**Hand-over note: desktop walking robot kit**

The customer sells model kits to adult hobbyists and technical schools. They want a metal robot figure that walks across a desk on two legs, sold as a kit that the buyer builds. Buyers pay to see machinery work, so the moving parts must stay in sight.

**What it must do**
- Walk forward on a level desk at 15 mm/s or more.
- Stand on either foot, at rest, on a surface tilted 8° in any direction.
- Walk for 1.5 hours on a charge. On-board supply 3.7 V nominal, drive power 1 W.
- Take a hand's push of 50 N on the head, downward or backward, while it stands held on the desk.
- Survive someone holding a leg until the drive stalls.

**Limits**
- Display case: 120 mm wide, 185 mm high, and 120 mm front to back at full stride.
- Mass 300 g at most.
- Dry indoor use.

**What it must fit**
- The customer's 5 V, 1 A adapter. Its barrel plug is 5.5 x 2.1 mm with a 12 mm body.
- A 12 V adapter with the same plug will be tried sooner or later and mustn't do harm.
- The robot mustn't walk while it is plugged in.

**Building it**
- The buyer has hex keys and pliers: no soldering, no press, no liquid glue. It must come apart and go together again.

**Making it**
- 1,500 kits a year, in batches.
- The maker is a small precision machining shop. It won't buy moulds or press dies for this job, and it packs kits but has no assembly staff.

**Design reasoning**

## What the desk and the hand ask for

- **Lifting.** I size for the 300 g limit. With a 17 mm crank the robot's weight needs 0.3 x 9.81 x 0.017 = 0.050 N m at the cranks. Friction adds an estimated 0.01.
- **Balance.** Whichever foot stands must reach under the centre of mass, with room for 8°.
- **The hand.** 50 N on the head while one foot stands. The right leg is 46.25 mm from the head's middle, so it is bent by 50 x 46.25 = 2,310 N mm.
- **A held leg.** The full stall torque may pass through one crank.

## Level feet from turning cranks

| Choice | Taken | Left, and why |
|---|---|---|
| Guiding a leg | Two equal cranks 45 mm apart; the leg stays upright | One crank and a fixed guide 45 mm away: the leg tilts asin(17/45) = 22° and rocks on its toes |
| Driving a crank | Sun and planet gears | Cranks fast on the shafts: the motor needs 0.060/(2.14 x 0.8) = 0.035 N m, above its rated 0.025 |
| Feet | Forks that interlace | Plates 66 mm deep: both cross the centre line, but are only 34 mm apart when level, so they collide |
| Torso | One milled ring, two covers | Two side plates on spacers: the buyer's assembly would set the line of the bearings |

Each foot describes a 34 mm circle. A crank turn gives two steps, 68 mm. Full stride is 66 + 34 = 100 mm long.

## One motor, four cranks

A small 3.7 V gearmotor lies across the torso. Its 14-tooth pinion sits between two 30-tooth wheels, one on each cross shaft, 22.5 mm above and below. The wheels' pushes on the pinion oppose each other.

At each shaft end a 14-tooth sun meshes with a 20-tooth planet. The planet is fast to the leg, which can't turn, so the plates that hold both gears travel round at 14/34 of the shaft's speed. All four cranks are geared, which carries the legs over dead centre.

- **Reduction:** 30/14 x 34/14 = 5.2.
- **Torque:** 0.025 x 5.2 x 0.8 = 0.10 N m rated at the cranks, against 0.06 needed.
- **Speed:** the motor turns at 94 rpm unloaded and about 83 under load. That gives 83/5.2 x 68/60 = 18 mm/s.
- **Stall:** 0.12 N m at the motor puts 0.257 N m on a shaft, or 37 N on a sun's teeth. Module 1 and a 3.5 mm face give 37/(3.5 x 0.28) = 38 MPa.

The cranks run on the gears' own hubs, 7.92 mm in 7.98 mm after anodising. They slide at about 11 mm/s and the owner oils them.

## Standing on one foot

The legs are 44.75 mm from the centre line and the toes reach 60.5 mm, with an edge chamfer of 0.4. That leaves 15.35 mm past the centre. With the centre of mass taken at the motor's axis, 86.7 mm up, the tipping angle is atan(15.35/86.7) = 10°.

The leg is 5.5 x 9.5 mm. Its weakest section is at the lower pin's hole, where 4 mm of width remains: 2,310/17.7 = 131 MPa under the hand, against a yield of about 240.

The cross shafts are 4 mm. If one carries all 50 N, 8.75 mm outside its bearing, that bends it by 438 N mm. On the left leg the hand's offset also puts 50 x 43.25/45 = 48 N along each shaft, 17 mm off its axis: 820 N mm more. If the leg pin takes none of this, the flatted section sees 1,258/5.1 = 247 MPa. The leg stands 11 mm outside the crank's middle, so a leg pin on the right, where the offset gives 50 x 46.25/45 x 17 = 874 N mm, may see (50 x 11 + 874)/5.1 = 279 MPa. Soft 303 would be at about its yield, so shafts and leg pins are of age-hardened 17-4 PH steel, which yields above 700 MPa. The bearing takes (50 x 58.75 + 874)/50 = 76 N.

A backward push is worse. With the cranks upright it passes through the standing leg's two gear meshes, whose middle lies 86 mm below the crown. The upper sun takes 50 x 86/45 + 25 = about 120 N, or 120/(3.5 x 0.28) = 122 MPa in its teeth. The push also turns the torso about the upright leg, with 50 x 46.25 = 2,310 N mm. If each leg pin takes half, the upper one is bent to (120 x 11 + 1,155)/5.1 = 485 MPa, the shaft to less. The bearing beside the sun then carries 120 x 58.75/50 = 141 N. That may dent a 4 x 7 x 2.5 mm bearing, which has a static rating of about 100 N, so the bearings are 4 x 9 x 4 mm, rated at about 220 N.

## Cutting everything from stock

With no moulds or dies, 1,500 sets come from plate, bar and rod.

| Piece | Material | Process | What it asks of the shape |
|---|---|---|---|
| Frame, motor holder | Aluminium 6061-T6 | Milled, anodised with fits masked | Open through the depth, round inner corners |
| Two covers | 6061-T6 | Milled outside, then inside; anodised | Pockets stepped under the slopes |
| Head, feet | 6061-T6 | Milled from both faces, masked, anodised | Windows right through |
| Legs | 6061-T6 | Milled, D-holes broached, masked, anodised | Slots right through |
| Crank plates | 6061-T6 | Milled, anodised | Both bores cut from one side |
| Pinion, driven, sun and planet gears | 6061-T6 | Turned, broached, hobbed, anodised | Hubs below the tooth roots |
| Cross shafts | Stainless 17-4 PH, bought age-hardened | Ground rod, ends turned, flats milled | One diameter throughout |
| Leg pins | Stainless 17-4 PH, bought age-hardened | Turned, flats milled | Round, with flats |
| Locating shaft, bushings | Stainless 303 | Turned | Round, the shaft with a cross hole |
| Board | FR4 | Etched, its parts soldered on before packing | Flat, four corner holes |

Bought: gearmotor, cell, four 4 x 9 x 4 mm ball bearings, eight snap rings, screws, switch, sockets, plugs and foam tape.

## Cell, charger and leads

One 500 mAh lithium cell gives 3.7 V. At the motor's rated 0.25 A it lasts 0.5/0.25 = 2 hours, at 0.93 W.

The charger sits behind a cut-off that opens at 6 V and bears 24 V. The motor's switch returns through the socket's break contact, so a plug stops the robot. The board limits the motor to 0.25 A, so a stall can't trip the resettable fuse, which trips at 0.5 A and is a second guard.

The cell is taped to the motor holder. The front cover closes over it with 1.2 mm round its sides and 2.5 mm over its face. Cell and motor plugs differ in size and can't be swapped. Their leads run well to the right of the wheels, and none crosses a joint.

## How the buyer builds it

1. Screw on the head from inside, through two holes in the frame's bottom bar. Push in the bearings by thumb.
2. Fit motor, holder and pinion as one set, then the locating shaft, which centres the motor before the holder is tightened.
3. Hold each wheel in mesh and pass its shaft through.
4. Build each crank on its leg pin, line up the timing dots, slide it on and clip it.
5. Screw foot to leg, and leg to its two pins.
6. Fit board, rear cover, cell and front cover.

For service a leg comes off by two screws and the front cover by four, without pulling a lead.

## Verdicts, and what stays open

| Target | Verdict |
|---|---|
| 120 mm wide | Met: 106 over the foot screws |
| 120 mm at full stride | Met: 100 |
| 185 mm high | Met: 166 at the highest point of the step |
| 300 g | Estimated 250 to 270 g; to be weighed |
| 15 mm/s | 18 by calculation; to be tested at 300 g with the motor limited, as lifting that takes nearly 0.25 A |
| 8° on one foot | 10° by calculation; to be tested |
| 1.5 hours | 2 by calculation; to be tested |
| 3.7 V, 1 W | 0.93 W at the estimated rated current; to be measured |
| 50 N on the head | Missed by calculation; to be tested once changed. The leg holds a downward push by calculation, and shafts, leg pins and bearings hold both pushes, but the foot's ribbed spine twists and must lose its pockets. Whether the slotted leg bears the twist and bending of a backward push must be worked out, and its slots closed if it doesn't. Pushed down with the cranks level, or backward with them upright, 50 N x 17 mm = 0.85 N m exceeds the 0.5 N m stall torque and may drive the gearhead backward. Before release a gearmotor of this size must be found, and proved on samples, whose shaft bears 0.85/5.2 = 0.16 N m from outside |
| Held leg | Teeth at 38 MPa, against a yield of about 240; limiter and fuse to be tested |
| Adapter plug | Met: 13.5 mm opening for the 12 mm body; charging takes 0.3 A of the adapter's 1 A |
| 12 V adapter | Cut-off provided; to be tested |
| No walking on charge | Break contact provided; to be tested |
| Hand tools only, rebuildable | Met: hex keys of 1.5 to 2.5 mm, and pliers for the snap rings. The head's screws take a bent key inside the open frame, or a straight one of 90 mm reach through the bottom bar; the cell's foam tape is renewed |
| Works in sight | Met for legs and cranks; the wheels and pinion show only partly, from the left, and the motor is covered; the customer is to be asked before release if that is enough |
| 1,500 a year, no moulds or dies, no assembly staff | No moulds or dies: met, all is cut from stock. The volume isn't shown: 39 machined pieces a set make 58,500 a year, and the shop's hours for them are to be worked out. Boards and motor leads must be bought ready soldered |

Trade-offs:
- Visible gears are open gears, and a raised foot passes 3.3 mm under the torso. Both can nip a finger. The board therefore limits the motor to its rated 0.25 A: a foot then pushes with 0.10/0.017 = 6 N at mid-step, not 29. Near the top it pushes harder, so the nip stays open: it is to be measured there, and if it can hurt, the gap under the torso must grow or be guarded.
- Sun and planet share hubs and bores, so a buyer can swap them. The kit's instructions must warn of it.
- The crank bearings depend on the owner's oil.
- It walks straight only, and the slide switch is its only control.
- The motor's ratings are estimates until samples are measured.
- Neither the foot's solid spine nor the gearmotor that bears a hand's push is in the model yet: it still has the present ones.

design.py (build123d, millimetres) builds the pieces and their assembly, and ends with product, the parts list, where each made piece names the folder of its shop programs. Its other words: bodies: what moves as one, the first standing still; joins: how the copies of a body hold; joints: a tree, each at 0 in the pose drawn; holds_by: the pair that keeps a setting, or hand, or load; stops: copies that meet at the end of a range; loops: pins that close a linkage; couples: gears, screws, belts and cables; cables: drawn only; order: each copy with the way it comes from, and how far; show: about six seconds of the product at work; planet: wheels on a carrier; yearly: how many are made in a year; spec: the ratings, loads, sizes and flows of such a product; drives: what moves each axis; balances: it walks, flies, swims or balances. Part 1 of 2:

FILE: design.py
"""Desktop biped walker: one gearmotor, two cross shafts, four sun-and-planet cranks and two straight legs."""

from math import acos, copysign, cos, pi, radians, sin, tan

from build123d import *


# Heights on the torso count from the motor's axis; x counts from midway between the legs.

# Gears
MODULE = 1
PRESSURE_ANGLE = 20
BACKLASH = 0.08  # off each gear's teeth
PINION_TEETH, PINION_SHIFT = 14, 0.5
WHEEL_TEETH, SUN_TEETH, PLANET_TEETH = 30, 14, 20
SHAFT_RISE = 22.5  # motor axis to each cross shaft
THROW = MODULE * (SUN_TEETH + PLANET_TEETH) / 2
CRANK_GEAR_FACE, HUB_BORE, HUB_L = 3.5, 8, 2.4  # on one foot the anodised hubs bear 0.55 MPa at 11 mm/s, oiled
WHEEL_X, WHEEL_FACE, WHEEL_HUB_D, WHEEL_HUB_L = -17.2, 3, 9, 1.3
WHEEL_HOLES, WHEEL_HOLE_D, WHEEL_HOLE_R = 6, 6, 9
PINION_FACE, PINION_HUB_D, PINION_HUB_L = 3, 5.5, 3.3
DOT_D, DOT_DEPTH, CRANK_DOT_R, WHEEL_DOT_R = 1, 0.3, 4.85, 12.8  # timing dots; under the plates' rims they hold oil as well

# Fits and edges
RUN = 0.06  # on diameter, off the shaft of a running fit
SLIP = 0.03  # on diameter, off the shaft of a fit that is pushed together by hand
COAT = 0.01  # 20 micron anodising grows each face by this; sizes are before it
HUB_D = HUB_BORE - RUN - 4 * COAT  # 7.92 in 7.98 when both are anodised
END_PLAY, FLOAT = 0.05, 0.2  # at each face in a crank; at each side of the pinion
LEAD_IN = 0.3
EDGE = 0.4  # chamfer round feet and plates, and along the covers
CORNER = 1.3  # milled inside corners
FINE_CORNER = 0.8

# Screws: ISO 4762 head diameter, head height and key; ISO 273 clearance holes; the leg screws' captive washer
CAP_HEAD = {1.6: (3, 1.6, 1.5), 2: (3.8, 2, 1.5), 2.5: (4.5, 2.5, 2), 3: (5.5, 3, 2.5)}
CLEAR = {1.6: 1.8, 2: 2.2, 2.5: 2.9, 3: 3.4}
PITCH = {1.6: 0.35, 2: 0.4, 2.5: 0.45, 3: 0.5}
WASHER_D, WASHER_T = 7, 0.5
COUNTERBORE_D = 6.4

# Cross shafts, 684 bearings and DIN 6799 snap rings
SHAFT_D, SHAFT_FLAT = 4, 1.5  # the flat is measured from the axis
JOURNAL_D = SHAFT_D - 0.01  # g6, as ground rod is sold
GEAR_BORE = (JOURNAL_D + SLIP + 2 * COAT, SHAFT_FLAT + COAT)  # the shaft has the bearings' size, so here the bore takes the play
BEARING_D, BEARING_W, BEARING_X = 9, 4, 23
SEAT_D = BEARING_D  # H7, a thumb's push for the 684's outer ring; shoulder, bushing and snap ring keep the bearing in
BEARING_LIP_D = 7.6  # the seat's shoulder touches the outer ring only
BUSH_D, BUSH_BORE, BUSH_L, BUSH_NOSE_D = 6.6, 4.1, 1.5, 5.2
RING_D, RING_T, GROOVE_D, GROOVE_W, GROOVE_LAND = 7, 0.6, 3.2, 0.65, 1

# Cranks
PLATE_W, PLATE_T, PLATE_HOLE_D = 11.5, 3, 4.2
RIM_D, RIM_H = 10, 0.4
PLATE_WINDOW = (6, 5.5)
CRANK_HALF = CRANK_GEAR_FACE / 2 + END_PLAY + RIM_H + PLATE_T
CRANK_IN = BEARING_X + BEARING_W + BUSH_L
CRANK_X = CRANK_IN + END_PLAY + CRANK_HALF
CRANK_OUT = CRANK_X + CRANK_HALF + END_PLAY
SHAFT_END = CRANK_OUT + GROOVE_W + GROOVE_LAND
LONG_FLAT_END = WHEEL_X + WHEEL_FACE / 2 + WHEEL_HUB_L + END_PLAY  # the driven gear stops here
SHORT_FLAT_END = CRANK_IN + 1

# Leg pins and legs
COLLAR_D, COLLAR_L = 7.8, 3
SPIGOT_D, SPIGOT_L, SPIGOT_FLAT = 5.5, 5.3, 2.3
PIN_L = CRANK_OUT - CRANK_IN + GROOVE_W + GROOVE_LAND
PIN_FLAT_START, PIN_THREAD = 0.8, 6.2
LEG_T, LEG_W, SHIN = 5.5, 9.5, 44
LEG_SLOT_W, LEG_SLOT_GAP = 4.5, 5.5
LEG_EDGE = 0.7  # clears the milled corners of the foot's socket by as much as its sides
DIMPLE_D, DIMPLE_DEPTH = 3.2, 2.3  # the foot's cross screw seats on its head and pegs the leg here, its tip 0.55 off the floor
LEG_X = CRANK_OUT + COLLAR_L + LEG_T / 2

# Feet, from the leg's axis toward the toes
FOOT_T, FOOT_DEPTH, TOE_W, TOE_TIP = 6.4, 66, 6, 60.5  # on one foot it stands on a slope of 10 degrees
SPINE_X, SPINE_W, HEEL_R, INSTEP_R, TOE_R = 17.5, 7.2, 12, 5, 2.5
STEM_W, ANKLE_L, ANKLE_W, ANKLE_R = 9, 10.5, 16, 1.5
FOOT_WALL, FOOT_RIB = 1.3, 1.5
TOE_RIBS, SPINE_RIBS = (32, 45), (9.5, 18.5)
STEM_POCKET = (11.5, 9, 5)  # middle, length, width
SOCKET_PLAY, ANKLE_FLOOR = 0.1, 0.8  # the leg stops on the socket's floor, which lines up both screws' holes

ANKLE_Z = FOOT_T / 2
PIN_HEIGHTS = (ANKLE_Z + SHIN, ANKLE_Z + SHIN + 2 * SHAFT_RISE)
AXIS_Z = PIN_HEIGHTS[0] + THROW + SHAFT_RISE

# Frame
FRAME_LEFT, FRAME_RIGHT, FRAME_BOTTOM, FRAME_TOP = -25.5, 22.5, -43, 50
FRAME_T, FRAME_WALL, FRAME_R = 12, 2.5, 5
FRAME_X = (FRAME_LEFT + FRAME_RIGHT) / 2
BOSS_H, BOSS_LEFT, BOSS_INNER, BOSS_RIGHT = 12, -28.2, -20.3, 27.5
MID_BOSS_H, MID_BOSS_INNER, RECESS = 12, -20.4, 0.5
LUG_R = 3.05
SCREW_X, SCREW_Z = (-11.5, 17), (-37.5, 44.5)
COVER_SCREWS = [(x, z) for z in SCREW_Z for x in SCREW_X]
REAR_SCREWS, BOARD_SCREWS = COVER_SCREWS[::3], COVER_SCREWS[1:3]
PEG_HOLE_D, PEG_L, PEG_OFFSET = 2, 1, 2.6  # two pegs on the faceted cover locate it in the frame's right corners
PEG_D = PEG_HOLE_D - SOCKET_PLAY
PEGS = [(SCREW_X[1] + PEG_OFFSET, z + copysign(PEG_OFFSET, z)) for z in SCREW_Z]
KEY_HOLE_D = 5  # the head's screws pass up through the bottom bar on the tip of a straight driver

# Locating shaft
LOCATOR_D, LOCATOR_HEAD_D, LOCATOR_HEAD_T, LOCATOR_SCREW_X = 6, 9.8, 1.2, -22.5
LOCATOR_BORE, LOCATOR_BORE_DEPTH = 3.1, 1.8  # steadies the motor's shaft
LOCATOR_FUNNEL_D = 3.2  # at the cross hole's mouths: the screw's tip turns the shaft into line from 15 degrees off
LOCATOR_X = FRAME_LEFT + RECESS
LOCATOR_L = WHEEL_X - PINION_FACE / 2 - FLOAT - LOCATOR_X

# N20 gearmotor face and its holder
MOTOR_X, MOTOR_H, MOTOR_W, GEARHEAD_L, MOTOR_L = -10.2, 12, 10, 9, 24
MOTOR_BOSS_D, MOTOR_BOSS_L, MOTOR_SCREW_PITCH, MOTOR_THREAD = 4, 0.7, 9, 2.6
MOTOR_SHAFT_D, MOTOR_SHAFT_L, MOTOR_FLAT, MOTOR_FLAT_START = 3, 10, 1, 1.95
PINION_BORE = (MOTOR_SHAFT_D + SLIP + 2 * COAT, MOTOR_FLAT + COAT)
TERMINAL_L, TERMINAL_PITCH = 1.2, 8
HOLDER_H, HOLDER_WINDOW_H, HOLDER_FACE_T, HOLDER_FOOT_T, HOLDER_R = 21, 15, 2, 4, 1.5
HOLDER_SLOT_W = MOTOR_BOSS_D + 0.1  # the motor slides in sideways
HOLDER_SCREW_PITCH = 6.2
HOLDER_END = FRAME_RIGHT - FRAME_WALL + RECESS
HOLDER_L = HOLDER_END - MOTOR_X

# Head: the right half, from the foot of the neck
HEAD_T, CROWN_R, CROWN_Z, EYE_R = 10, 11.5, 17.6, 10.3
CHEEK = [(6.7, 0), (6.7, 6.5), (10.8, 6.5), (11.6, 8.5), (14.1, 10.2), (12.5, 17.2), (11.5, 18.4)]
EYE = [(3.6, 29), (3.2, 17.6), (12, 20.6), (12, 29)]
MOUTH, MOUTH_ARCH = [(2.9, 11.1), (3.8, 12.5), (12, 11.4), (11.2, 14.8)], 15.3
FORK_W, FORK_H, NECK_R = 3.5, 7.6, 1
HEAD_SCREW_PITCH, HEAD_THREAD = 7.8, 5.1
PILOT_HOLE_D, PILOT_L = 4.2, 0.8  # a pilot round each thread sits in the frame and squares the head
PILOT_D = PILOT_HOLE_D - SOCKET_PLAY

# Both covers: x from their middle, depths from the frame
COVER_W, COVER_WALL, COVER_DEPTH, POCKET_R = 41, 1.5, 14, 3.5
COVER_X = FRAME_RIGHT - COVER_W / 2
RELIEF_R, RELIEF_DEPTH, PINION_RELIEF = 16.6, 3.5, 3  # clear the driven gears and the pinion

# Faceted cover
FRONT_FLANGE, FRONT_SEAT = 5, 2.2
FRONT_BROW, FRONT_CHIN = (40.5, 30), (-38.5, -31)  # foot and crest of each slope
RIDGE_H, RIDGE_W = 2.8, 19.2
PANEL_Z, PANEL_W, PANEL_H, PANEL_RISE = -0.5, 37, 31, 1.5
FIELD_W, FIELD_H, FIELD_DEPTH = 30.4, 24.4, 0.5
WEDGE_RISE, WEDGE = 1, [(2.4, 13.5), (14.3, 13.5), (22.7, 33), (20.4, 33)]
OPENING_TOP, OPENING_W, OPENING_CORNER, OPENING_R = -28.6, 19, 2, 2.1
FRONT_POCKETS = [(4.5, -33, 38.5), (8.5, -33, 34), (12.5, -30, 29.5)]  # depth, from, to; stepped under the slopes
BAY_W, BAY_DEPTH = 17, 3.5
CELL_W, CELL_L, CELL_T, CELL_PLAY = 20, 37, 8, 1.2  # an 802035 cell, 2 longer with its protection circuit and up to 0.5 oversize
CRADLE_WALL, CRADLE_TOP, CRADLE_R, CRADLE_FLOOR = 1.3, 3, 2.1, FRONT_POCKETS[-1][0]
CELL_TAPE = (15, HOLDER_H, 2)  # holds the cell on the motor holder, off the metal; the cover's cradle closes over it with room to swell
CELL_DEPTH = CELL_TAPE[2]
LEAD_NOTCH_X, LEAD_NOTCH_W = 4, 6.5

# Vented cover, with x as seen from behind
REAR_FLANGE, REAR_SEAT = 5.5, 2.5
REAR_BROW, REAR_CHIN = (41, 35), (-36, -29.5)
TOWER_X, TOWER_W, TOWER_TOP, CHANNEL_W, CHANNEL_DEPTH = 5.7, 12, 48, 9.6, 12.5
TOWER_BLEND, LABEL, LABEL_Z, LABEL_DEPTH = 3.1, (9, 5), 44.3, 0.3
PLUG_ROOM, SHOULDER_R = 13.5, 2  # the top is cut down to the socket's mouth, so that a plug's body of 12 seats
DOME_DEPTH, JAW_DEPTH, JAW_END = 7, 9, 1.5  # these two rises hide the board's screws
GRILLE_W, GRILLE_H, GRILLE_Z, GRILLE_DEPTH = 33.5, 58, 3, 0.5
VENTS, VENT_TOP, VENT_PITCH, VENT_H, VENT_W, VENT_GROWTH = 9, 26.2, 5.8, 3.5, 14.5, 2
REAR_ROOM, REAR_POCKET, PAD_R = 4, (12.5, -28, 33.5), 4.3
SWITCH_X, SWITCH_Z, SWITCH_WINDOW = -5.7, 44, (9.8, 5.6)

# Board and its parts, with x as on the vented cover
BOARD_T, BOARD_MARGIN, BOARD_HOLE_D = 1.2, 3.5, 3.2
BOARD_PLAY = 0.15  # two corners of the board locate the vented cover
JACK_W, JACK_L, JACK_H, JACK_AXIS, JACK_BORE = 9, 14.2, 11, 6.5, 6.3  # DC-005, for a 5.5 x 2.1 plug
SWITCH_BODY, SWITCH_KNOB, SWITCH_TRAVEL = (8.6, 4.3, 4.7), (2, 2, 9), 2  # SS-12D07; its long lever stands clear of the socket's tower
# The cell's plug is too large for the motor's socket, so the two can't be swapped.
CELL_SOCKET, CELL_PLUG, CELL_SOCKET_FLOOR, CELL_POLES = (7.4, 5.75, 7), (5.7, 4.1, 7.75), 2.05, 2.5  # JST XH, two poles
MOTOR_SOCKET, MOTOR_PLUG, MOTOR_SOCKET_FLOOR, MOTOR_POLES = (5.9, 4.5, 6), (4.9, 3.5, 6.5), 1.5, 2  # JST PH, two poles
SOCKET_Z, CELL_SOCKET_X, MOTOR_SOCKET_X = 31, -4, -13.5
PLUG_GRIP = 0.03
LEAD_D = 1

ON_BASE = (Align.CENTER, Align.CENTER, Align.MIN)
HANGING = (Align.CENTER, Align.CENTER, Align.MAX)


def span(x0, x1, y0, y1, radius=0):
    """A rectangle between limits, with round corners if a radius is given."""
    with BuildSketch(mode=Mode.PRIVATE) as rectangle:
        with Locations(((x0 + x1) / 2, (y0 + y1) / 2)):
            RectangleRounded(x1 - x0, y1 - y0, radius) if radius else Rectangle(x1 - x0, y1 - y0)
    return rectangle.sketch


def corners(sketch):
    """The vertices at which the outline of a sketch builder kinks."""
    found = []
    for vertex in sketch.vertices():
        ways = [e.tangent_at(t) for e in sketch.edges() for t in (0, 1) if (e @ t - vertex.center()).length < 1e-4]
        if abs(ways[0].dot(ways[1])) < 0.999:
            found.append(vertex)
    return found


def level_faces(part, z):
    return part.faces().filter_by(Plane.XY).filter_by(lambda f: abs(f.center().Z - z) < 1e-4)


def rims(part, z):
    """The edges round the level faces at a height."""
    return [e for f in level_faces(part, z) for e in f.outer_wire().edges()]


def mouths(part, z):
    """The edges of the openings in the level faces at a height."""
    return [e for f in level_faces(part, z) for wire in f.inner_wires() for e in wire.edges()]


def circles(part, d, along, places):
    """The round edges of a diameter whose centres lie at the given places along an axis."""
    round_ones = part.edges().filter_by(GeomType.CIRCLE).filter_by(lambda e: abs(2 * e.radius - d) < 1e-4)
    return [e for e in round_ones if any(abs(e.arc_center.dot(along.direction) - p) < 1e-4 for p in places)]


def tapped_hole(d, depth):
    """A blind thread from z = 0 down; its core hole goes two pitches further."""
    with BuildPart(mode=Mode.PRIVATE) as hole:
        Cylinder(d / 2, depth, align=HANGING)
        Cylinder((d - PITCH[d]) / 2, depth + 2 * PITCH[d], align=HANGING)
    return hole.part


def d_section(d, flat):
    """A round with one flat toward +X."""
    with BuildSketch(mode=Mode.PRIVATE) as section:
        Circle(d / 2)
        add(span(flat, d, -d, d), mode=Mode.SUBTRACT)
    return section.sketch


def gear_section(teeth, shift=0):
    """Involute teeth, the first on +X."""
    alpha, pitch_r = radians(PRESSURE_ANGLE), MODULE * teeth / 2
    base_r, root_r, tip_r = pitch_r * cos(alpha), pitch_r + MODULE * (shift - 1.25), pitch_r + MODULE * (shift + 1)
    thickness = MODULE * (pi / 2 + 2 * shift * tan(alpha)) - BACKLASH

    def half_angle(r):
        roll = acos(min(base_r / r, 1))
        return thickness / (2 * pitch_r) + tan(alpha) - alpha - tan(roll) + roll

    radii = [root_r + (tip_r - root_r) * k / 6 for k in range(7)]
    flank = [(r * cos(half_angle(r)), r * sin(half_angle(r))) for r in radii]
    other = [(x, -y) for x, y in flank]
    with BuildSketch(mode=Mode.PRIVATE) as tooth:
        with BuildLine():
            Spline(other)
            ThreePointArc(other[-1], (tip_r, 0), flank[-1])
            Spline(flank)
            Polyline(flank[0], (root_r - MODULE, 0), other[0])
        make_face()
    with BuildSketch(mode=Mode.PRIVATE) as section:
        Circle(root_r)
        with PolarLocations(0, teeth):
            add(tooth.sketch)
    return section.sketch


def hubbed_gear(teeth, face, hub_d, hub_l):
    """A spur gear with a hub on each side and a D-bore, a tooth over the flat."""
    end = face / 2 + hub_l
    with BuildPart(mode=Mode.PRIVATE) as gear:
        Cylinder(hub_d / 2, 2 * end)
        chamfer(gear.edges().filter_by(GeomType.CIRCLE), LEAD_IN)
        extrude(gear_section(teeth), face / 2, both=True)
        extrude(d_section(*GEAR_BORE), end, both=True, mode=Mode.SUBTRACT)
        for side in (Plane.XY.offset(end), Plane.YX.offset(end)):
            with Locations(side):
                Cone(SHAFT_FLAT, SHAFT_D / 2 + LEAD_IN, SHAFT_D / 2 + LEAD_IN - SHAFT_FLAT, align=HANGING, mode=Mode.SUBTRACT)
    return gear.part


# Timing: each gear but the pinion has two opposite dots. A crank is in time when the dots of its sun (under gaps) and of its planet (under teeth) lie on
# one line; the cross shafts are in time when the dots of both driven gears (under gaps) lie on one line through the pinion
SUN_DOTS = [(0, side * CRANK_DOT_R, CRANK_GEAR_FACE / 2) for side in (-1, 1)]
PLANET_DOTS = [(side * CRANK_DOT_R, 0, CRANK_GEAR_FACE / 2) for side in (-1, 1)]
WHEEL_DOTS = [(0, side * WHEEL_DOT_R, WHEEL_FACE / 2) for side in (-1, 1)]


def make_sun_gear():
    with BuildPart() as sun:
        add(hubbed_gear(SUN_TEETH, CRANK_GEAR_FACE, HUB_D, HUB_L))
        with Locations(*SUN_DOTS):
            Cylinder(DOT_D / 2, DOT_DEPTH, align=HANGING, mode=Mode.SUBTRACT)
    return sun.part


def make_planet_gear():
    with BuildPart() as planet:
        add(hubbed_gear(PLANET_TEETH, CRANK_GEAR_FACE, HUB_D, HUB_L))
        with Locations(*PLANET_DOTS):
            Cylinder(DOT_D / 2, DOT_DEPTH, align=HANGING, mode=Mode.SUBTRACT)
    return planet.part


def make_driven_gear():
    with BuildPart() as wheel:
        add(hubbed_gear(WHEEL_TEETH, WHEEL_FACE, WHEEL_HUB_D, WHEEL_HUB_L))
        with PolarLocations(WHEEL_HOLE_R, WHEEL_HOLES):
            Hole(WHEEL_HOLE_D / 2)
        chamfer(circles(wheel, WHEEL_HOLE_D, Axis.Z, [WHEEL_FACE / 2]), LEAD_IN)
        with Locations(*WHEEL_DOTS):
            Cylinder(DOT_D / 2, DOT_DEPTH, align=HANGING, mode=Mode.SUBTRACT)
    return wheel.part


def make_pinion():
    end = PINION_FACE / 2 + PINION_HUB_L
    with BuildPart() as pinion:
        Cylinder(PINION_HUB_D / 2, end, align=ON_BASE)
        chamfer(rims(pinion, end), LEAD_IN)
        extrude(gear_section(PINION_TEETH, PINION_SHIFT), PINION_FACE / 2, both=True)
        extrude(d_section(*PINION_BORE), end, both=True, mode=Mode.SUBTRACT)
        with Locations((0, 0, end)):
            Cone(MOTOR_FLAT, MOTOR_SHAFT_D / 2 + LEAD_IN, MOTOR_SHAFT_D / 2 + LEAD_IN - MOTOR_FLAT, align=HANGING, mode=Mode.SUBTRACT)
    return pinion.part


def ring_groove():
    """The ring of metal that a DIN 6799 groove takes away, standing on z = 0."""
    with BuildPart(mode=Mode.PRIVATE) as groove:
        Cylinder(SHAFT_D, GROOVE_W, align=ON_BASE)
        Hole(GROOVE_D / 2)
    return groove.part


def make_cross_shaft():
    flat = SHAFT_FLAT - SLIP / 2
    with BuildPart() as shaft:
        Cylinder(JOURNAL_D / 2, 2 * SHAFT_END)
        chamfer(shaft.edges().filter_by(GeomType.CIRCLE), LEAD_IN)
        with Locations((0, 0, CRANK_OUT), (0, 0, -CRANK_OUT - GROOVE_W)):
            add(ring_groove(), mode=Mode.SUBTRACT)
        with BuildSketch(Plane.XZ):
            add(span(flat, SHAFT_D, -SHAFT_END, LONG_FLAT_END))
            add(span(flat, SHAFT_D, SHORT_FLAT_END, SHAFT_END))
        extrude(amount=SHAFT_D, both=True, mode=Mode.SUBTRACT)
    return shaft.part


def make_leg_pin():
    """The shank points to -Z from the collar; its flat keys the planet gear, the spigot's flat keys the leg."""
    end = COLLAR_L + SPIGOT_L
    with BuildPart() as pin:
        Cylinder(JOURNAL_D / 2, PIN_L, align=HANGING)
        Cylinder(COLLAR_D / 2, COLLAR_L, align=ON_BASE)
        Cylinder((SPIGOT_D - SLIP) / 2, end, align=ON_BASE)
        chamfer(rims(pin, -PIN_L) + rims(pin, end) + rims(pin, 0) + rims(pin, COLLAR_L), LEAD_IN)
        with Locations((0, 0, GROOVE_LAND - PIN_L)):
            add(ring_groove(), mode=Mode.SUBTRACT)
        with BuildSketch(Plane.XZ):
            add(span(SHAFT_FLAT - SLIP / 2, SHAFT_D, -PIN_L, -PIN_FLAT_START))
            add(span(SPIGOT_FLAT - SLIP / 2, SPIGOT_D, COLLAR_L, end))
        extrude(amount=SPIGOT_D, both=True, mode=Mode.SUBTRACT)
        with Locations((0, 0, end)):
            add(tapped_hole(3, PIN_THREAD), mode=Mode.SUBTRACT)
    return pin.part


def make_locating_shaft():
    with BuildPart() as shaft:
        Cylinder(LOCATOR_HEAD_D / 2, LOCATOR_HEAD_T, align=HANGING)
        Cylinder((LOCATOR_D - SLIP) / 2, LOCATOR_L, align=ON_BASE)
        chamfer(rims(shaft, -LOCATOR_HEAD_T) + rims(shaft, LOCATOR_L), LEAD_IN)
        with Locations((0, 0, LOCATOR_L)):
            CounterSinkHole(LOCATOR_BORE / 2, LOCATOR_BORE / 2 + LEAD_IN, LOCATOR_BORE_DEPTH, 90)
        with Locations(*[Plane((0, side * (LOCATOR_D - SLIP) / 2, LOCATOR_SCREW_X - LOCATOR_X), z_dir=(0, side, 0)) for side in (-1, 1)]):
            CounterSinkHole(CLEAR[2] / 2, LOCATOR_FUNNEL_D / 2, LOCATOR_D, 90)
    return shaft.part


def make_bushing():
    """Its nose, on z = 0, bears on the bearing's inner ring only."""
    with BuildPart() as bushing:
        Cylinder(BUSH_D / 2, BUSH_L, align=ON_BASE)
        chamfer(rims(bushing, 0), (BUSH_D - BUSH_NOSE_D) / 2)
        chamfer(rims(bushing, BUSH_L), LEAD_IN)
        Hole(BUSH_BORE / 2)
        chamfer(circles(bushing, BUSH_BORE, Axis.Z, [BUSH_L]), LEAD_IN)
    return bushing.part


PLATE_EYES = [(-THROW / 2, 0), (THROW / 2, 0)]


def plate_outline():
    with BuildSketch(mode=Mode.PRIVATE) as outline:
        SlotCenterToCenter(THROW, PLATE_W)
    return outline.sketch


def plate_window():
    with BuildSketch(mode=Mode.PRIVATE) as window:
        RectangleRounded(*PLATE_WINDOW, FINE_CORNER)
    return window.sketch


def make_crank_plate():
    """The outer face lies on z = 0; the gears' hubs run in the two counterbores."""
    with BuildPart() as plate:
        extrude(plate_outline(), PLATE_T)
        chamfer(rims(plate, 0), EDGE)
        extrude(plate_window(), PLATE_T, mode=Mode.SUBTRACT)
        with Locations(*PLATE_EYES):
            with Locations((0, 0, PLATE_T)):
                Cylinder(RIM_D / 2, RIM_H, align=ON_BASE)
            with Locations((0, 0, PLATE_T + RIM_H)):
                CounterBoreHole(PLATE_HOLE_D / 2, HUB_BORE / 2, HUB_L + 2 * END_PLAY)
        chamfer(circles(plate, HUB_BORE, Axis.Z, [PLATE_T + RIM_H]) + mouths(plate, 0), LEAD_IN)
    return plate.part


def leg_outline():
    with BuildSketch(mode=Mode.PRIVATE) as outline:
        add(span(-PIN_HEIGHTS[1], -ANKLE_FLOOR, -LEG_W / 2, LEG_W / 2))
        with Locations((-PIN_HEIGHTS[1], 0)):
            Circle(LEG_W / 2)
    return outline.sketch


def leg_slots():
    holes = (ANKLE_Z, *PIN_HEIGHTS)
    with BuildSketch(mode=Mode.PRIVATE) as slots:
        for low, high in zip(holes, holes[1:]):
            add(span(LEG_SLOT_GAP - high, -LEG_SLOT_GAP - low, -LEG_SLOT_W / 2, LEG_SLOT_W / 2, CORNER))
    return slots.sketch


def make_leg():
    """It lies along -X, with the sole at x = 0 and its thickness about z = 0; the pins enter from -Z."""
    with BuildPart() as leg:
        extrude(leg_outline(), LEG_T / 2, both=True)
        chamfer([e for e in rims(leg, LEG_T / 2) + rims(leg, -LEG_T / 2) if e.center().X < -ANKLE_Z], LEG_EDGE)
        extrude(leg_slots(), LEG_T, both=True, mode=Mode.SUBTRACT)
        chamfer(mouths(leg, LEG_T / 2) + mouths(leg, -LEG_T / 2) + leg.edges().filter_by(Axis.Y).group_by(Axis.X)[-1], LEAD_IN)
        with BuildSketch():
            with Locations(*[(-height, 0) for height in PIN_HEIGHTS]):
                add(d_section(SPIGOT_D, SPIGOT_FLAT))
            with Locations((-ANKLE_Z, 0)):
                Circle(3 / 2)
        extrude(amount=LEG_T, both=True, mode=Mode.SUBTRACT)
        with Locations(*[Plane((-height, 0, -LEG_T / 2), z_dir=(0, 0, -1)) for height in PIN_HEIGHTS]):
            Cone(SPIGOT_FLAT, SPIGOT_D / 2 + LEAD_IN, SPIGOT_D / 2 + LEAD_IN - SPIGOT_FLAT, align=HANGING, mode=Mode.SUBTRACT)
        with Locations(Plane((-ANKLE_Z, -LEG_W / 2, 0), z_dir=(0, -1, 0))):
            Hole(DIMPLE_D / 2, DIMPLE_DEPTH)
    return leg.part


def foot_fork(inset=0):
    """The U of spine and toes, narrowed by an inset."""
    half, far = FOOT_DEPTH / 2, 2 * TOE_TIP
    with BuildSketch(mode=Mode.PRIVATE) as fork:
        add(span(SPINE_X + inset, far, inset - half, half - inset, HEEL_R - inset))
        add(span(SPINE_X + SPINE_W - inset, far, TOE_W - inset - half, half - TOE_W + inset, INSTEP_R + inset), mode=Mode.SUBTRACT)
        add(span(0, TOE_TIP - inset, -half, half), mode=Mode.INTERSECT)
        fillet(fork.vertices().group_by(Axis.X)[-1], max(TOE_R - inset, ANKLE_R))
    return fork.sketch


def foot_outline():
    with BuildSketch(mode=Mode.PRIVATE) as outline:
        add(foot_fork())
        add(span(0, SPINE_X + 1, -STEM_W / 2, STEM_W / 2))
        RectangleRounded(ANKLE_L, ANKLE_W, ANKLE_R)
        fillet(corners(outline), ANKLE_R + 0.1)
    return outline.sketch


def foot_pockets():
    middle, length, width = STEM_POCKET
    with BuildSketch(mode=Mode.PRIVATE) as pockets:
        add(foot_fork(FOOT_WALL))
        with Locations(*[(x, 0) for x in TOE_RIBS]):
            Rectangle(FOOT_RIB, FOOT_DEPTH, mode=Mode.SUBTRACT)
        with Locations(*[(0, side * y) for y in SPINE_RIBS for side in (-1, 1)]):
            Rectangle(2 * TOE_TIP, FOOT_RIB, mode=Mode.SUBTRACT)
        Rectangle(2 * TOE_TIP, 2 * FOOT_RIB, mode=Mode.SUBTRACT)
        with Locations((middle, 0)):
            Rectangle(length, width)
        fillet(corners(pockets), CORNER)
    return pockets.sketch


def foot_socket():
    with BuildSketch(mode=Mode.PRIVATE) as socket:
        RectangleRounded(LEG_T + SOCKET_PLAY, LEG_W + SOCKET_PLAY, FINE_CORNER)
    return socket.sketch


def make_foot():
    with BuildPart() as foot:
        extrude(foot_outline(), FOOT_T)
        chamfer(rims(foot, 0) + rims(foot, FOOT_T), EDGE)
        with BuildSketch(Plane.XY.offset(ANKLE_FLOOR)):
            add(foot_socket())
        extrude(amount=FOOT_T, mode=Mode.SUBTRACT)
        chamfer(mouths(foot, FOOT_T), LEAD_IN)
        extrude(foot_pockets(), FOOT_T, mode=Mode.SUBTRACT)
        with Locations(Plane((-ANKLE_L / 2, 0, ANKLE_Z), z_dir=(-1, 0, 0))):
            Hole(CLEAR[3] / 2, ANKLE_L / 2)
        with Locations(Plane((0, ANKLE_W / 2, ANKLE_Z), z_dir=(0, 1, 0))):
            Hole(3 / 2, ANKLE_W / 2)
    return foot.part


def frame_outline():
    with BuildSketch(mode=Mode.PRIVATE) as outline:
        add(span(FRAME_LEFT, FRAME_RIGHT, FRAME_BOTTOM, FRAME_TOP, FRAME_R))
        for z in (-SHAFT_RISE, SHAFT_RISE):
            add(span(BOSS_LEFT, BOSS_RIGHT, z - BOSS_H / 2, z + BOSS_H / 2))
        fillet([v for v in corners(outline) if FRAME_LEFT - 1 < v.X < FRAME_RIGHT + 1], CORNER)
        add(span(BOSS_LEFT - 1, LOCATOR_X, -MID_BOSS_H / 2 - RECESS, MID_BOSS_H / 2 + RECESS, CORNER), mode=Mode.SUBTRACT)
    return outline.sketch


def frame_window():
    left, right = FRAME_LEFT + FRAME_WALL, FRAME_RIGHT - FRAME_WALL
    with BuildSketch(mode=Mode.PRIVATE) as window:
        add(span(left, right, FRAME_BOTTOM + FRAME_WALL, FRAME_TOP - FRAME_WALL, FRAME_R - FRAME_WALL))
        for z in (-SHAFT_RISE, SHAFT_RISE):
            add(span(FRAME_LEFT, BOSS_INNER, z - BOSS_H / 2, z + BOSS_H / 2), mode=Mode.SUBTRACT)
        add(span(FRAME_LEFT, MID_BOSS_INNER, -MID_BOSS_H / 2, MID_BOSS_H / 2), mode=Mode.SUBTRACT)
        with Locations(*COVER_SCREWS):
            Circle(LUG_R, mode=Mode.SUBTRACT)
        for z in SCREW_Z:
            add(span(SCREW_X[1], FRAME_RIGHT, *sorted((z, 2 * z))), mode=Mode.SUBTRACT)
        fillet([v for v in corners(window) if not left + 1 < v.X < BOSS_INNER + 1], CORNER)
        seat = (HOLDER_H + SOCKET_PLAY) / 2
        add(span(0, HOLDER_END, -seat, seat, CORNER))  # locates the motor holder
    return window.sketch


def make_frame():
    """A ring in the XY plane, its front toward +Z."""
    with BuildPart() as frame:
        extrude(frame_outline(), FRAME_T / 2, both=True)
        extrude(frame_window(), FRAME_T, both=True, mode=Mode.SUBTRACT)
        with Locations(*COVER_SCREWS):
            Hole(3 / 2)
        for face, way in ((BOSS_LEFT, -1), (BOSS_RIGHT, 1)):
            with Locations(*[Plane((face, z, 0), z_dir=(way, 0, 0)) for z in (-SHAFT_RISE, SHAFT_RISE)]):
                CounterBoreHole(BEARING_LIP_D / 2, SEAT_D / 2, abs(face) - BEARING_X, abs(face))
        with Locations(Plane((LOCATOR_X, 0, 0), z_dir=(-1, 0, 0))):
            Hole(LOCATOR_D / 2, LOCATOR_L)
        chamfer(circles(frame, SEAT_D, Axis.X, [BOSS_LEFT, BOSS_RIGHT]) + circles(frame, LOCATOR_D, Axis.X, [LOCATOR_X]), LEAD_IN)
        with Locations(Plane((LOCATOR_SCREW_X, 0, -FRAME_T / 2), z_dir=(0, 0, -1))):
            CounterBoreHole(2 / 2, CLEAR[2] / 2, FRAME_T / 2)
        with Locations(*[Plane((FRAME_RIGHT, 0, side * HOLDER_SCREW_PITCH / 2), z_dir=(1, 0, 0)) for side in (-1, 1)]):
            Hole(CLEAR[3] / 2, FRAME_WALL)
        with Locations(*[(x, z, FRAME_T / 2) for x, z in PEGS]):
            Hole(PEG_HOLE_D / 2, PEG_L + 0.5)
        with Locations(*[Plane((FRAME_X + side * HEAD_SCREW_PITCH / 2, FRAME_TOP, 0), z_dir=(0, 1, 0)) for side in (-1, 1)]):
            CounterBoreHole(CLEAR[2.5] / 2, PILOT_HOLE_D / 2, PILOT_L + SOCKET_PLAY, 2 * FRAME_WALL)
        with Locations(*[Plane((FRAME_X + side * HEAD_SCREW_PITCH / 2, FRAME_BOTTOM, 0), z_dir=(0, -1, 0)) for side in (-1, 1)]):
            Hole(KEY_HOLE_D / 2, 2 * FRAME_WALL)
    return frame.part


def holder_outline():
    return span(-HOLDER_FACE_T, HOLDER_L, -HOLDER_H / 2, HOLDER_H / 2, HOLDER_R)


def holder_window():
    return span(0, HOLDER_L - HOLDER_FOOT_T, -HOLDER_WINDOW_H / 2, HOLDER_WINDOW_H / 2, CORNER)


def make_motor_holder():
    """The motor's face bears on x = 0."""
    with BuildPart() as holder:
        extrude(holder_outline(), FRAME_T / 2, both=True)
        extrude(holder_window(), FRAME_T, both=True, mode=Mode.SUBTRACT)
        with BuildSketch(Plane.YZ):
            with Locations((0, -FRAME_T / 2)):
                SlotCenterToCenter(FRAME_T, HOLDER_SLOT_W, rotation=90)
            with GridLocations(MOTOR_SCREW_PITCH, 0, 2, 1):
                Circle(CLEAR[1.6] / 2)
        extrude(amount=-HOLDER_FACE_T, mode=Mode.SUBTRACT)
        with Locations(Plane.YZ.offset(HOLDER_L)):
            with GridLocations(0, HOLDER_SCREW_PITCH, 1, 2):
                Hole(3 / 2, HOLDER_FOOT_T)
    return holder.part


def both_sides(points):
    """A right half and its mirror image as one run of points."""
    return [*points, *[(-x, y) for x, y in reversed(points)]]


def head_outline():
    with BuildSketch(mode=Mode.PRIVATE) as outline:
        with BuildLine():
            Polyline(*reversed([(-x, y) for x, y in CHEEK]), (-FORK_W / 2, 0), (-FORK_W / 2, FORK_H), (FORK_W / 2, FORK_H), (FORK_W / 2, 0), *CHEEK)
            ThreePointArc(CHEEK[-1], (0, CROWN_Z + CROWN_R), (-CHEEK[-1][0], CHEEK[-1][1]))
        make_face()
        fillet([v for v in corners(outline) if v.Y > 0], FINE_CORNER)
    return outline.sketch


def head_windows():
    with BuildSketch(mode=Mode.PRIVATE) as windows:
        Polygon(*EYE, align=None)
        with Locations((0, CROWN_Z)):
            Circle(EYE_R, mode=Mode.INTERSECT)
        mirror(about=Plane.YZ)
        with BuildLine():
            Polyline(*reversed([(-x, y) for x, y in MOUTH]), *MOUTH)
            ThreePointArc(MOUTH[-1], (0, MOUTH_ARCH), (-MOUTH[-1][0], MOUTH[-1][1]))
        make_face()
        fillet(corners(windows), FINE_CORNER)
    return windows.sketch


def head_pilots():
    with BuildSketch(Plane.XZ, mode=Mode.PRIVATE) as pilots:
        with GridLocations(HEAD_SCREW_PITCH, 0, 2, 1):
            Circle(PILOT_D / 2)
    return pilots.sketch


def make_head():
    with BuildPart() as head:
        extrude(head_outline(), HEAD_T / 2, both=True, dir=(0, 0, 1))
        fillet(head.edges().filter_by(Axis.X).group_by(Axis.Y)[0], NECK_R)
        extrude(head_pilots(), PILOT_L)
        chamfer(circles(head, PILOT_D, Axis.Y, [-PILOT_L]), LEAD_IN)
        extrude(head_windows(), HEAD_T, both=True, mode=Mode.SUBTRACT)
        with Locations(Plane.XZ.offset(PILOT_L)):
            with GridLocations(HEAD_SCREW_PITCH, 0, 2, 1):
                add(tapped_hole(2.5, HEAD_THREAD), mode=Mode.SUBTRACT)
    return head.part


def cover_outline(inset=0):
    return span(inset - COVER_W / 2, COVER_W / 2 - inset, FRAME_BOTTOM + inset, FRAME_TOP - inset, FRAME_R - inset)


def cover_pocket(low, high):
    return span(COVER_WALL - COVER_W / 2, COVER_W / 2 - COVER_WALL, low, high, POCKET_R)


def slope_cuts(flange, *slopes):
    """What is taken off a cover's ends, seen from the side: each slope runs from its foot on the flange to its crest."""
    with BuildSketch(Plane.YZ, mode=Mode.PRIVATE) as cuts:
        for foot, crest in slopes:
            far, top = 2 * foot, 2 * COVER_DEPTH - flange
            Polygon((foot, flange), (far, flange), (far, top), (2 * crest - foot, top), align=None)
    return cuts.sketch


def edge_bevels():
    """What is taken off the two long edges of a cover's face, seen from its end."""
    edge, low, far = COVER_W / 2, COVER_DEPTH - EDGE, WEDGE_RISE + 2 * EDGE
    with BuildSketch(Plane.XZ, mode=Mode.PRIVATE) as bevels:
        Polygon((edge + far, low - far), (edge + far, low + far), (edge - far, low + far), align=None)
        mirror(about=Plane.YZ)
    return bevels.sketch


def gear_reliefs(side):
    """The two arcs in a cover's side wall in which the driven gears run."""
    with BuildSketch(Plane.YZ.offset(side * COVER_W / 2), mode=Mode.PRIVATE) as reliefs:
        with Locations((-SHAFT_RISE, -FRAME_T / 2), (SHAFT_RISE, -FRAME_T / 2)):
            Circle(RELIEF_R)
        add(span(-SHAFT_RISE, SHAFT_RISE, -FRAME_T, PINION_RELIEF))
    return reliefs.sketch


def wedge_outlines():
    """The feet of the four raised wedges that run from the panel to the corners."""
    with BuildSketch(mode=Mode.PRIVATE) as wedges:
        Polygon(*WEDGE, align=None)
        mirror(about=Plane.YZ)
        mirror(about=Plane.XZ)
    return wedges.sketch.moved(Pos(0, PANEL_Z))


def low_opening():
    """A notch that runs out through the cover's lower edge."""
    half = OPENING_W / 2
    with BuildSketch(mode=Mode.PRIVATE) as opening:
        Polygon(*both_sides([(half, FRAME_BOTTOM - OPENING_R), (half, OPENING_TOP - OPENING_CORNER), (half - OPENING_CORNER, OPENING_TOP)]), align=None)
        fillet(opening.vertices(), OPENING_R)
    return opening.sketch


def cell_room(grow=0):
    half_w, half_l = CELL_W / 2 + CELL_PLAY + grow, CELL_L / 2 + CELL_PLAY + grow
    return span(-half_w, half_w, -half_l, half_l, CRADLE_R + grow)


def lead_notch():
    return span(LEAD_NOTCH_X - LEAD_NOTCH_W / 2, LEAD_NOTCH_X + LEAD_NOTCH_W / 2, CELL_L / 2 - POCKET_R, CELL_L / 2 + CELL_PLAY + CRADLE_WALL + POCKET_R, LEAD_NOTCH_W / 2 - 0.1)


def front_bay():
    return span(-BAY_W / 2, BAY_W / 2, FRONT_BROW[1], FRAME_TOP - COVER_WALL, POCKET_R)


FRONT_HOLES = [(x - COVER_X, z) for x, z in COVER_SCREWS]
FRONT_PEGS = [(x - COVER_X, z) for x, z in PEGS]
REAR_HOLES = [(COVER_X - x, z) for x, z in REAR_SCREWS]
BOARD_HOLES = [(COVER_X - x, z) for x, z in COVER_SCREWS]


def faceted_skin():
    """The cover's outside as one solid: the rim lies on z = 0 and the facets look toward +Z."""
    foot, crest = FRONT_BROW
    up_slope = Vector(0, crest - foot, COVER_DEPTH - FRONT_FLANGE)
    with BuildPart(mode=Mode.PRIVATE) as ridge:
        for plane, length in ((Plane((0, FRAME_TOP, FRONT_FLANGE), (1, 0, 0), (0, -1, 0)), FRAME_TOP - crest), (Plane((0, foot, FRONT_FLANGE), (1, 0, 0), up_slope), up_slope.length)):
            with BuildSketch(plane):
                Trapezoid(RIDGE_W, RIDGE_H, 45, align=(Align.CENTER, Align.MIN))
            extrude(amount=length)
        split(bisect_by=Plane.XY.offset(COVER_DEPTH), keep=Keep.BOTTOM)
    with BuildPart(mode=Mode.PRIVATE) as field:
        with BuildSketch():
            Rectangle(FIELD_W, FIELD_H)
        extrude(amount=FIELD_DEPTH, taper=45)
    with BuildPart(mode=Mode.PRIVATE) as skin:
        extrude(cover_outline(), COVER_DEPTH)
        with BuildSketch(Plane.XY.offset(COVER_DEPTH)):
            add(wedge_outlines())
        extrude(amount=WEDGE_RISE, dir=(0, 0, 1), taper=45)
        with BuildSketch(Plane.XY.offset(COVER_DEPTH)):
            with Locations((0, PANEL_Z)):
                Rectangle(PANEL_W, PANEL_H)
        extrude(amount=PANEL_RISE, taper=45)
        with Locations(Pos(0, PANEL_Z, COVER_DEPTH + PANEL_RISE) * Rot(180, 0, 0)):
            add(field.part, mode=Mode.SUBTRACT)
        extrude(slope_cuts(FRONT_FLANGE, FRONT_BROW, FRONT_CHIN), COVER_W, both=True, mode=Mode.SUBTRACT)
        add(ridge.part)
        extrude(cover_outline(), 2 * COVER_DEPTH, mode=Mode.INTERSECT)
    return skin.part


def make_faceted_cover():
    with BuildPart() as cover:
        add(faceted_skin())
        extrude(edge_bevels(), FRAME_TOP, both=True, mode=Mode.SUBTRACT)
        for depth, low, high in FRONT_POCKETS:
            extrude(cover_pocket(low, high), depth, mode=Mode.SUBTRACT)
        extrude(front_bay(), BAY_DEPTH, mode=Mode.SUBTRACT)
        with BuildSketch(Plane.XY.offset(CRADLE_FLOOR)):
            add(cell_room(CRADLE_WALL))
            add(cell_room(), mode=Mode.SUBTRACT)
        extrude(amount=CRADLE_TOP - CRADLE_FLOOR)
        chamfer(mouths(cover, CRADLE_TOP), EDGE)
        extrude(lead_notch(), CRADLE_FLOOR, mode=Mode.SUBTRACT)
        extrude(low_opening(), 2 * COVER_DEPTH, mode=Mode.SUBTRACT)
        extrude(gear_reliefs(-1), RELIEF_DEPTH, both=True, mode=Mode.SUBTRACT)
        with Locations(*[(x, y, COVER_DEPTH) for x, y in FRONT_HOLES]):
            CounterBoreHole(CLEAR[3] / 2, COUNTERBORE_D / 2, COVER_DEPTH - FRONT_SEAT)
        with Locations(*FRONT_PEGS):
            Cylinder(PEG_D / 2, PEG_L, align=HANGING)
        chamfer(rims(cover, -PEG_L), LEAD_IN)
    return cover.part


def rear_room():
    """The hollow over the board, round the two pads that clamp it."""
    with BuildSketch(mode=Mode.PRIVATE) as room:
        add(cover_outline(COVER_WALL))
        for x, y in REAR_HOLES:
            xs, ys = sorted((x - copysign(PAD_R, x), 3 * x)), sorted((y - copysign(PAD_R, y), 2 * y))
            add(span(*xs, *ys, PAD_R), mode=Mode.SUBTRACT)
        fillet(corners(room), POCKET_R - 0.3)
    return room.sketch


def jack_channel():
    return span(TOWER_X - CHANNEL_W / 2, TOWER_X + CHANNEL_W / 2, REAR_POCKET[2] - 2 * POCKET_R, FRAME_TOP + POCKET_R, POCKET_R)


def jaw_pocket():
    return span(COVER_WALL - COVER_W / 2, 0, FRAME_BOTTOM + COVER_WALL, REAR_POCKET[1] + 3 * POCKET_R, POCKET_R)


def dome_pocket():
    return span(TOWER_X, COVER_W / 2 - COVER_WALL, REAR_POCKET[2] - 3 * POCKET_R, FRAME_TOP - COVER_WALL, POCKET_R)


def grille_outline():
    return span(-GRILLE_W / 2, GRILLE_W / 2, GRILLE_Z - GRILLE_H / 2, GRILLE_Z + GRILLE_H / 2, CORNER)


def vent_slots():
    with BuildSketch(mode=Mode.PRIVATE) as vents:
        for row in range(VENTS):
            with Locations((0, VENT_TOP - row * VENT_PITCH)):
                SlotOverall(VENT_W + row * VENT_GROWTH, VENT_H)
    return vents.sketch


def switch_window():
    w, h = SWITCH_WINDOW
    return span(SWITCH_X - w / 2, SWITCH_X + w / 2, SWITCH_Z - h / 2, SWITCH_Z + h / 2, CORNER)


def label_field():
    w, h = LABEL
    return span(TOWER_X - w / 2, TOWER_X + w / 2, LABEL_Z - h / 2, LABEL_Z + h / 2, CORNER)


def plug_notch():
    """The dip in the cover's top edge, between two round shoulders."""
    half, rise = PLUG_ROOM / 2, FRAME_TOP - TOWER_TOP
    wing, over = half + rise + SHOULDER_R, FRAME_TOP + 2 * rise
    with BuildSketch(mode=Mode.PRIVATE) as notch:
        with Locations((TOWER_X, 0)):
            Polygon(*both_sides([(half, TOWER_TOP), (half + rise, FRAME_TOP), (wing + CORNER, FRAME_TOP), (wing + CORNER, over)]), align=None)
        fillet([v for v in notch.vertices() if TOWER_TOP < v.Y and abs(v.X - TOWER_X) < wing], SHOULDER_R)
        fillet(corners(notch), CORNER)
    return notch.sketch


def vented_skin():
    """The cover's outside as one solid: the rim lies on z = 0 and the grille's face looks toward +Z."""
    foot, crest = REAR_BROW
    down_slope = Vector(0, foot - crest, REAR_FLANGE - COVER_DEPTH)
    with BuildPart(mode=Mode.PRIVATE) as skin:
        extrude(cover_outline(), COVER_DEPTH)
        extrude(slope_cuts(REAR_FLANGE, REAR_CHIN), COVER_W, both=True, mode=Mode.SUBTRACT)
        with BuildSketch(Plane.XY.offset(COVER_DEPTH)):
            add(span(-COVER_W, TOWER_X - TOWER_W / 2, crest, 2 * FRAME_TOP, TOWER_BLEND))
            add(span(TOWER_X + TOWER_W / 2, COVER_W, crest, 2 * FRAME_TOP, TOWER_BLEND))
        extrude(amount=down_slope.length, dir=down_slope.normalized(), mode=Mode.SUBTRACT)
        with BuildSketch(Plane.XY.offset(REAR_FLANGE)):
            add(span(-COVER_W, COVER_W, TOWER_TOP, 2 * FRAME_TOP))
        extrude(amount=COVER_DEPTH, mode=Mode.SUBTRACT)
        extrude(span(TOWER_X, COVER_W, 0, FRAME_TOP), DOME_DEPTH)
        with BuildSketch(Plane.XZ):
            Polygon((-COVER_W, 0), (JAW_END + JAW_DEPTH, 0), (JAW_END, JAW_DEPTH), (-COVER_W, JAW_DEPTH), align=None)
        extrude(amount=-FRAME_BOTTOM)
        extrude(cover_outline(), COVER_DEPTH, mode=Mode.INTERSECT)
    return skin.part


def make_vented_cover():
    with BuildPart() as cover:
        add(vented_skin())
        extrude(edge_bevels(), FRAME_TOP, both=True, mode=Mode.SUBTRACT)
        extrude(plug_notch(), COVER_DEPTH, mode=Mode.SUBTRACT)
        with BuildSketch(Plane.XY.offset(COVER_DEPTH)):
            add(label_field())
        extrude(amount=-LABEL_DEPTH, mode=Mode.SUBTRACT)
        with BuildSketch(Plane.XY.offset(COVER_DEPTH)):
            add(grille_outline())
        extrude(amount=-GRILLE_DEPTH, mode=Mode.SUBTRACT)
        extrude(board_outline(BOARD_PLAY), BOARD_T, mode=Mode.SUBTRACT)
        extrude(rear_room(), REAR_ROOM, mode=Mode.SUBTRACT)
        extrude(cover_pocket(*REAR_POCKET[1:]), REAR_POCKET[0], mode=Mode.SUBTRACT)
        extrude(jaw_pocket(), JAW_DEPTH - COVER_WALL, mode=Mode.SUBTRACT)
        extrude(dome_pocket(), DOME_DEPTH - COVER_WALL, mode=Mode.SUBTRACT)
        extrude(jack_channel(), CHANNEL_DEPTH, mode=Mode.SUBTRACT)
        extrude(vent_slots(), COVER_DEPTH, mode=Mode.SUBTRACT)
        chamfer(mouths(cover, COVER_DEPTH - GRILLE_DEPTH), LEAD_IN)
        extrude(switch_window(), COVER_DEPTH, mode=Mode.SUBTRACT)
        extrude(gear_reliefs(1), RELIEF_DEPTH, both=True, mode=Mode.SUBTRACT)
        with Locations(*[(x, y, COVER_DEPTH) for x, y in REAR_HOLES]):
            CounterBoreHole(CLEAR[3] / 2, COUNTERBORE_D / 2, COVER_DEPTH - REAR_SEAT)
    return cover.part


def board_outline(grow=0):
    (xs, ys), margin = zip(*BOARD_HOLES), BOARD_MARGIN + grow
    return span(min(xs) - margin, max(xs) + margin, min(ys) - margin, max(ys) + margin, margin)


def make_board():
    with BuildPart() as board:
        extrude(board_outline(), BOARD_T)
        with Locations(*BOARD_HOLES):
            Hole(BOARD_HOLE_D / 2)
    return board.part


# Bought parts


def cap_screw(d, length):
    head_d, head_h, key = CAP_HEAD[d]
    with BuildPart() as screw:
        Cylinder(head_d / 2, head_h, align=ON_BASE)
        Cylinder(d / 2, length, align=HANGING)
        chamfer(rims(screw, head_h), 0.08 * d)
        chamfer(rims(screw, -length), 0.12 * d)
        with BuildSketch(Plane.XY.offset(head_h)):
            RegularPolygon(key / 2, 6, major_radius=False)
        extrude(amount=-0.55 * head_h, mode=Mode.SUBTRACT)
    return screw.part


def make_leg_screw():
    """An M3 x 6 cap screw with its captive washer, which bears on z = 0."""
    with BuildPart() as screw:
        Cylinder(WASHER_D / 2, WASHER_T, align=ON_BASE)
        with Locations((0, 0, WASHER_T)):
            add(cap_screw(3, 6))
    return screw.part


def make_snap_ring():
    """Open toward +X."""
    with BuildPart() as ring:
        with BuildSketch():
            Circle(RING_D / 2)
            Circle(GROOVE_D / 2, mode=Mode.SUBTRACT)
            Polygon((0, -1.35), (1.2, -1.35), (4, -1.7), (4, 1.7), (1.2, 1.35), (0, 1.35), align=None, mode=Mode.SUBTRACT)
            with PolarLocations(1.6, 2, 120, 240):
                Circle(0.8, mode=Mode.SUBTRACT)
        extrude(amount=RING_T)
    return ring.part

def make_bearing_inner_ring():
    with BuildPart() as ring:
        Cylinder(5.2 / 2, BEARING_W, align=ON_BASE)
        Hole(SHAFT_D / 2)
    return ring.part


def make_bearing_outer_ring():
    with BuildPart() as ring:
        Cylinder(BEARING_D / 2, BEARING_W, align=ON_BASE)
        Hole(5.3 / 2)
        with Locations((0, 0, 0), (0, 0, BEARING_W)):
            Cylinder(BEARING_LIP_D / 2, 0.4, mode=Mode.SUBTRACT)
    return ring.part


def make_gearmotor():
    """The face lies on z = 0 and the body behind it, its long side along X."""
    with BuildPart() as motor:
        Box(MOTOR_H, MOTOR_W, GEARHEAD_L, align=HANGING)
        with BuildSketch():
            Circle(MOTOR_H / 2)
            Rectangle(MOTOR_H, MOTOR_W, mode=Mode.INTERSECT)
        extrude(amount=-MOTOR_L)
        Cylinder(MOTOR_BOSS_D / 2, MOTOR_BOSS_L, align=ON_BASE)
        with Locations((0, 0, -MOTOR_L)):
            Cylinder(2.5, 1, align=HANGING)
            with GridLocations(TERMINAL_PITCH, 0, 2, 1):
                Box(0.4, 1.6, TERMINAL_L, align=HANGING)
        with Locations((0, 0, MOTOR_BOSS_L)):
            Hole(MOTOR_SHAFT_D / 2 + 0.02, 4 + MOTOR_BOSS_L)
        with GridLocations(MOTOR_SCREW_PITCH, 0, 2, 1):
            Hole(1.6 / 2, MOTOR_THREAD)
    return motor.part


def make_gearmotor_shaft():
    with BuildPart() as shaft:
        with Locations((0, 0, MOTOR_SHAFT_L)):
            Cylinder((MOTOR_SHAFT_D - 0.02) / 2, MOTOR_SHAFT_L + 3.95, align=HANGING)
        chamfer(rims(shaft, MOTOR_SHAFT_L), 0.2)
        with BuildSketch(Plane.XZ):
            add(span(MOTOR_FLAT - 0.01, MOTOR_SHAFT_D, MOTOR_FLAT_START, MOTOR_SHAFT_L))
        extrude(amount=MOTOR_SHAFT_D, both=True, mode=Mode.SUBTRACT)
    return shaft.part


def make_cell():
    with BuildPart() as cell:
        Box(CELL_W, CELL_L, CELL_T, align=ON_BASE)
        fillet(cell.edges().filter_by(Axis.Y), 2.5)
        fillet(cell.faces().filter_by(Plane.XZ).edges(), 1.3)
    return cell.part


def make_cell_tape():
    with BuildPart() as tape:
        Box(*CELL_TAPE, align=HANGING)
    return tape.part


def make_charging_socket():
    """Its mouth lies on y = 0 and it stands on the board."""
    with BuildPart() as jack:
        with BuildSketch(Plane.XZ):
            add(span(-JACK_W / 2, JACK_W / 2, 0, JACK_AXIS))
            with Locations((0, JACK_AXIS)):
                Circle(JACK_H - JACK_AXIS - 0.3)
        extrude(amount=JACK_L)
        extrude(span(-JACK_W / 2, JACK_W / 2, -3.5, 0), JACK_H)
        with BuildSketch(Plane.XZ):
            with Locations((0, JACK_AXIS)):
                Circle(JACK_BORE / 2)
                Circle(1, mode=Mode.SUBTRACT)
        extrude(amount=9.5, mode=Mode.SUBTRACT)
    return jack.part


def make_switch():
    with BuildPart() as switch:
        Box(*SWITCH_BODY, align=ON_BASE)
        with Locations((0, 0, SWITCH_BODY[2])):
            Box(SWITCH_KNOB[0] + SWITCH_TRAVEL, SWITCH_KNOB[1] + 0.1, 2, align=HANGING, mode=Mode.SUBTRACT)
    return switch.part


def make_switch_knob():
    with BuildPart() as knob:
        with Locations((0, 0, SWITCH_BODY[2] - 2)):
            Box(*SWITCH_KNOB[:2], SWITCH_KNOB[2] + 2, align=ON_BASE)
    return knob.part


def two_pole_plug(body, poles):
    with BuildPart() as plug:
        Box(body[0] + PLUG_GRIP, *body[1:], align=ON_BASE)
        with Locations((0, body[1] / 2, 0)):
            Box(1.2, 1, body[2], align=ON_BASE)  # polarising key
        with Locations((0, 0, body[2])):
            with GridLocations(poles, 0, 2, 1):
                Hole(LEAD_D / 2 + 0.1, 1.5)
    return plug.part


def two_pole_socket(body, plug, floor):
    with BuildPart() as socket:
        Box(*body, align=ON_BASE)
        with Locations((0, 0, floor)):
            Box(*plug, align=ON_BASE, mode=Mode.SUBTRACT)
            with Locations((0, body[1] / 2, 0)):
                Box(1.3, 2, plug[2], align=ON_BASE, mode=Mode.SUBTRACT)
    return socket.part


def make_lead_plug():
    return two_pole_plug(MOTOR_PLUG, MOTOR_POLES)


def make_lead_socket():
    return two_pole_socket(MOTOR_SOCKET, MOTOR_PLUG, MOTOR_SOCKET_FLOOR)


def make_cell_plug():
    return two_pole_plug(CELL_PLUG, CELL_POLES)


def make_cell_socket():
    return two_pole_socket(CELL_SOCKET, CELL_PLUG, CELL_SOCKET_FLOOR)


# Places. The left cranks hang down and the right ones stand up.
LEFT, RIGHT = -1, 1
SHAFT_Z = (AXIS_Z + SHAFT_RISE, AXIS_Z - SHAFT_RISE)
CRANKS = [(side, z) for side in (LEFT, RIGHT) for z in SHAFT_Z]
TORSO = Pos(0, 0, AXIS_Z) * Rot(90, 0, 0)
FRONT = TORSO * Pos(COVER_X, 0, FRAME_T / 2)
REAR = TORSO * Pos(COVER_X, 0, -FRAME_T / 2) * Rot(0, 180, 0)
BOARD_TOP = REAR * Pos(0, 0, BOARD_T)
CELL_PORT, MOTOR_PORT = (REAR * Pos(x, SOCKET_Z) * Rot(180, 0, 0) for x in (CELL_SOCKET_X, MOTOR_SOCKET_X))
UP, DOWNWARD, FORWARD, BACKWARD, LEFTWARD, RIGHTWARD = (0, 0, 1), (0, 0, -1), (0, -1, 0), (0, 1, 0), (-1, 0, 0), (1, 0, 0)


def across(x, z, way, flat=DOWNWARD, y=0):
    """A place on an axis that runs across the robot: the piece's Z points left or right, and its X, with the flat, as given."""
    return Plane((x, y, z), flat, (way, 0, 0)).location


def sole(side):
    return THROW + side * THROW


def stance(side):
    """A foot's place, its toes turned inward: the left cross screw faces back and the right one front."""
    return Pos(side * LEG_X, 0, sole(side)) * Rot(0, 0, 90 + side * 90)


if __name__ == "__main__":
    plate, sun, planet, wheel, shaft = make_crank_plate(), make_sun_gear(), make_planet_gear(), make_driven_gear(), make_cross_shaft()
    pin, leg, foot, bushing = make_leg_pin(), make_leg(), make_foot(), make_bushing()
    inner_ring, outer_ring, snap_ring, leg_screw = make_bearing_inner_ring(), make_bearing_outer_ring(), make_snap_ring(), make_leg_screw()
    m3x6, m3x5, m25x6, m16x4 = cap_screw(3, 6), cap_screw(3, 5), cap_screw(2.5, 6), cap_screw(1.6, 4)
    assembly = Compound(children=[
        TORSO * make_frame(),  # Frame-1
        FRONT * make_faceted_cover(),  # Faceted cover-1
        REAR * make_vented_cover(),  # Vented cover-1
        TORSO * Pos(FRAME_X, FRAME_TOP) * make_head(),  # Head-1
        TORSO * Pos(MOTOR_X, 0) * make_motor_holder(),  # Motor holder-1
        across(MOTOR_X, AXIS_Z, LEFT) * make_gearmotor(),  # Gearmotor-1
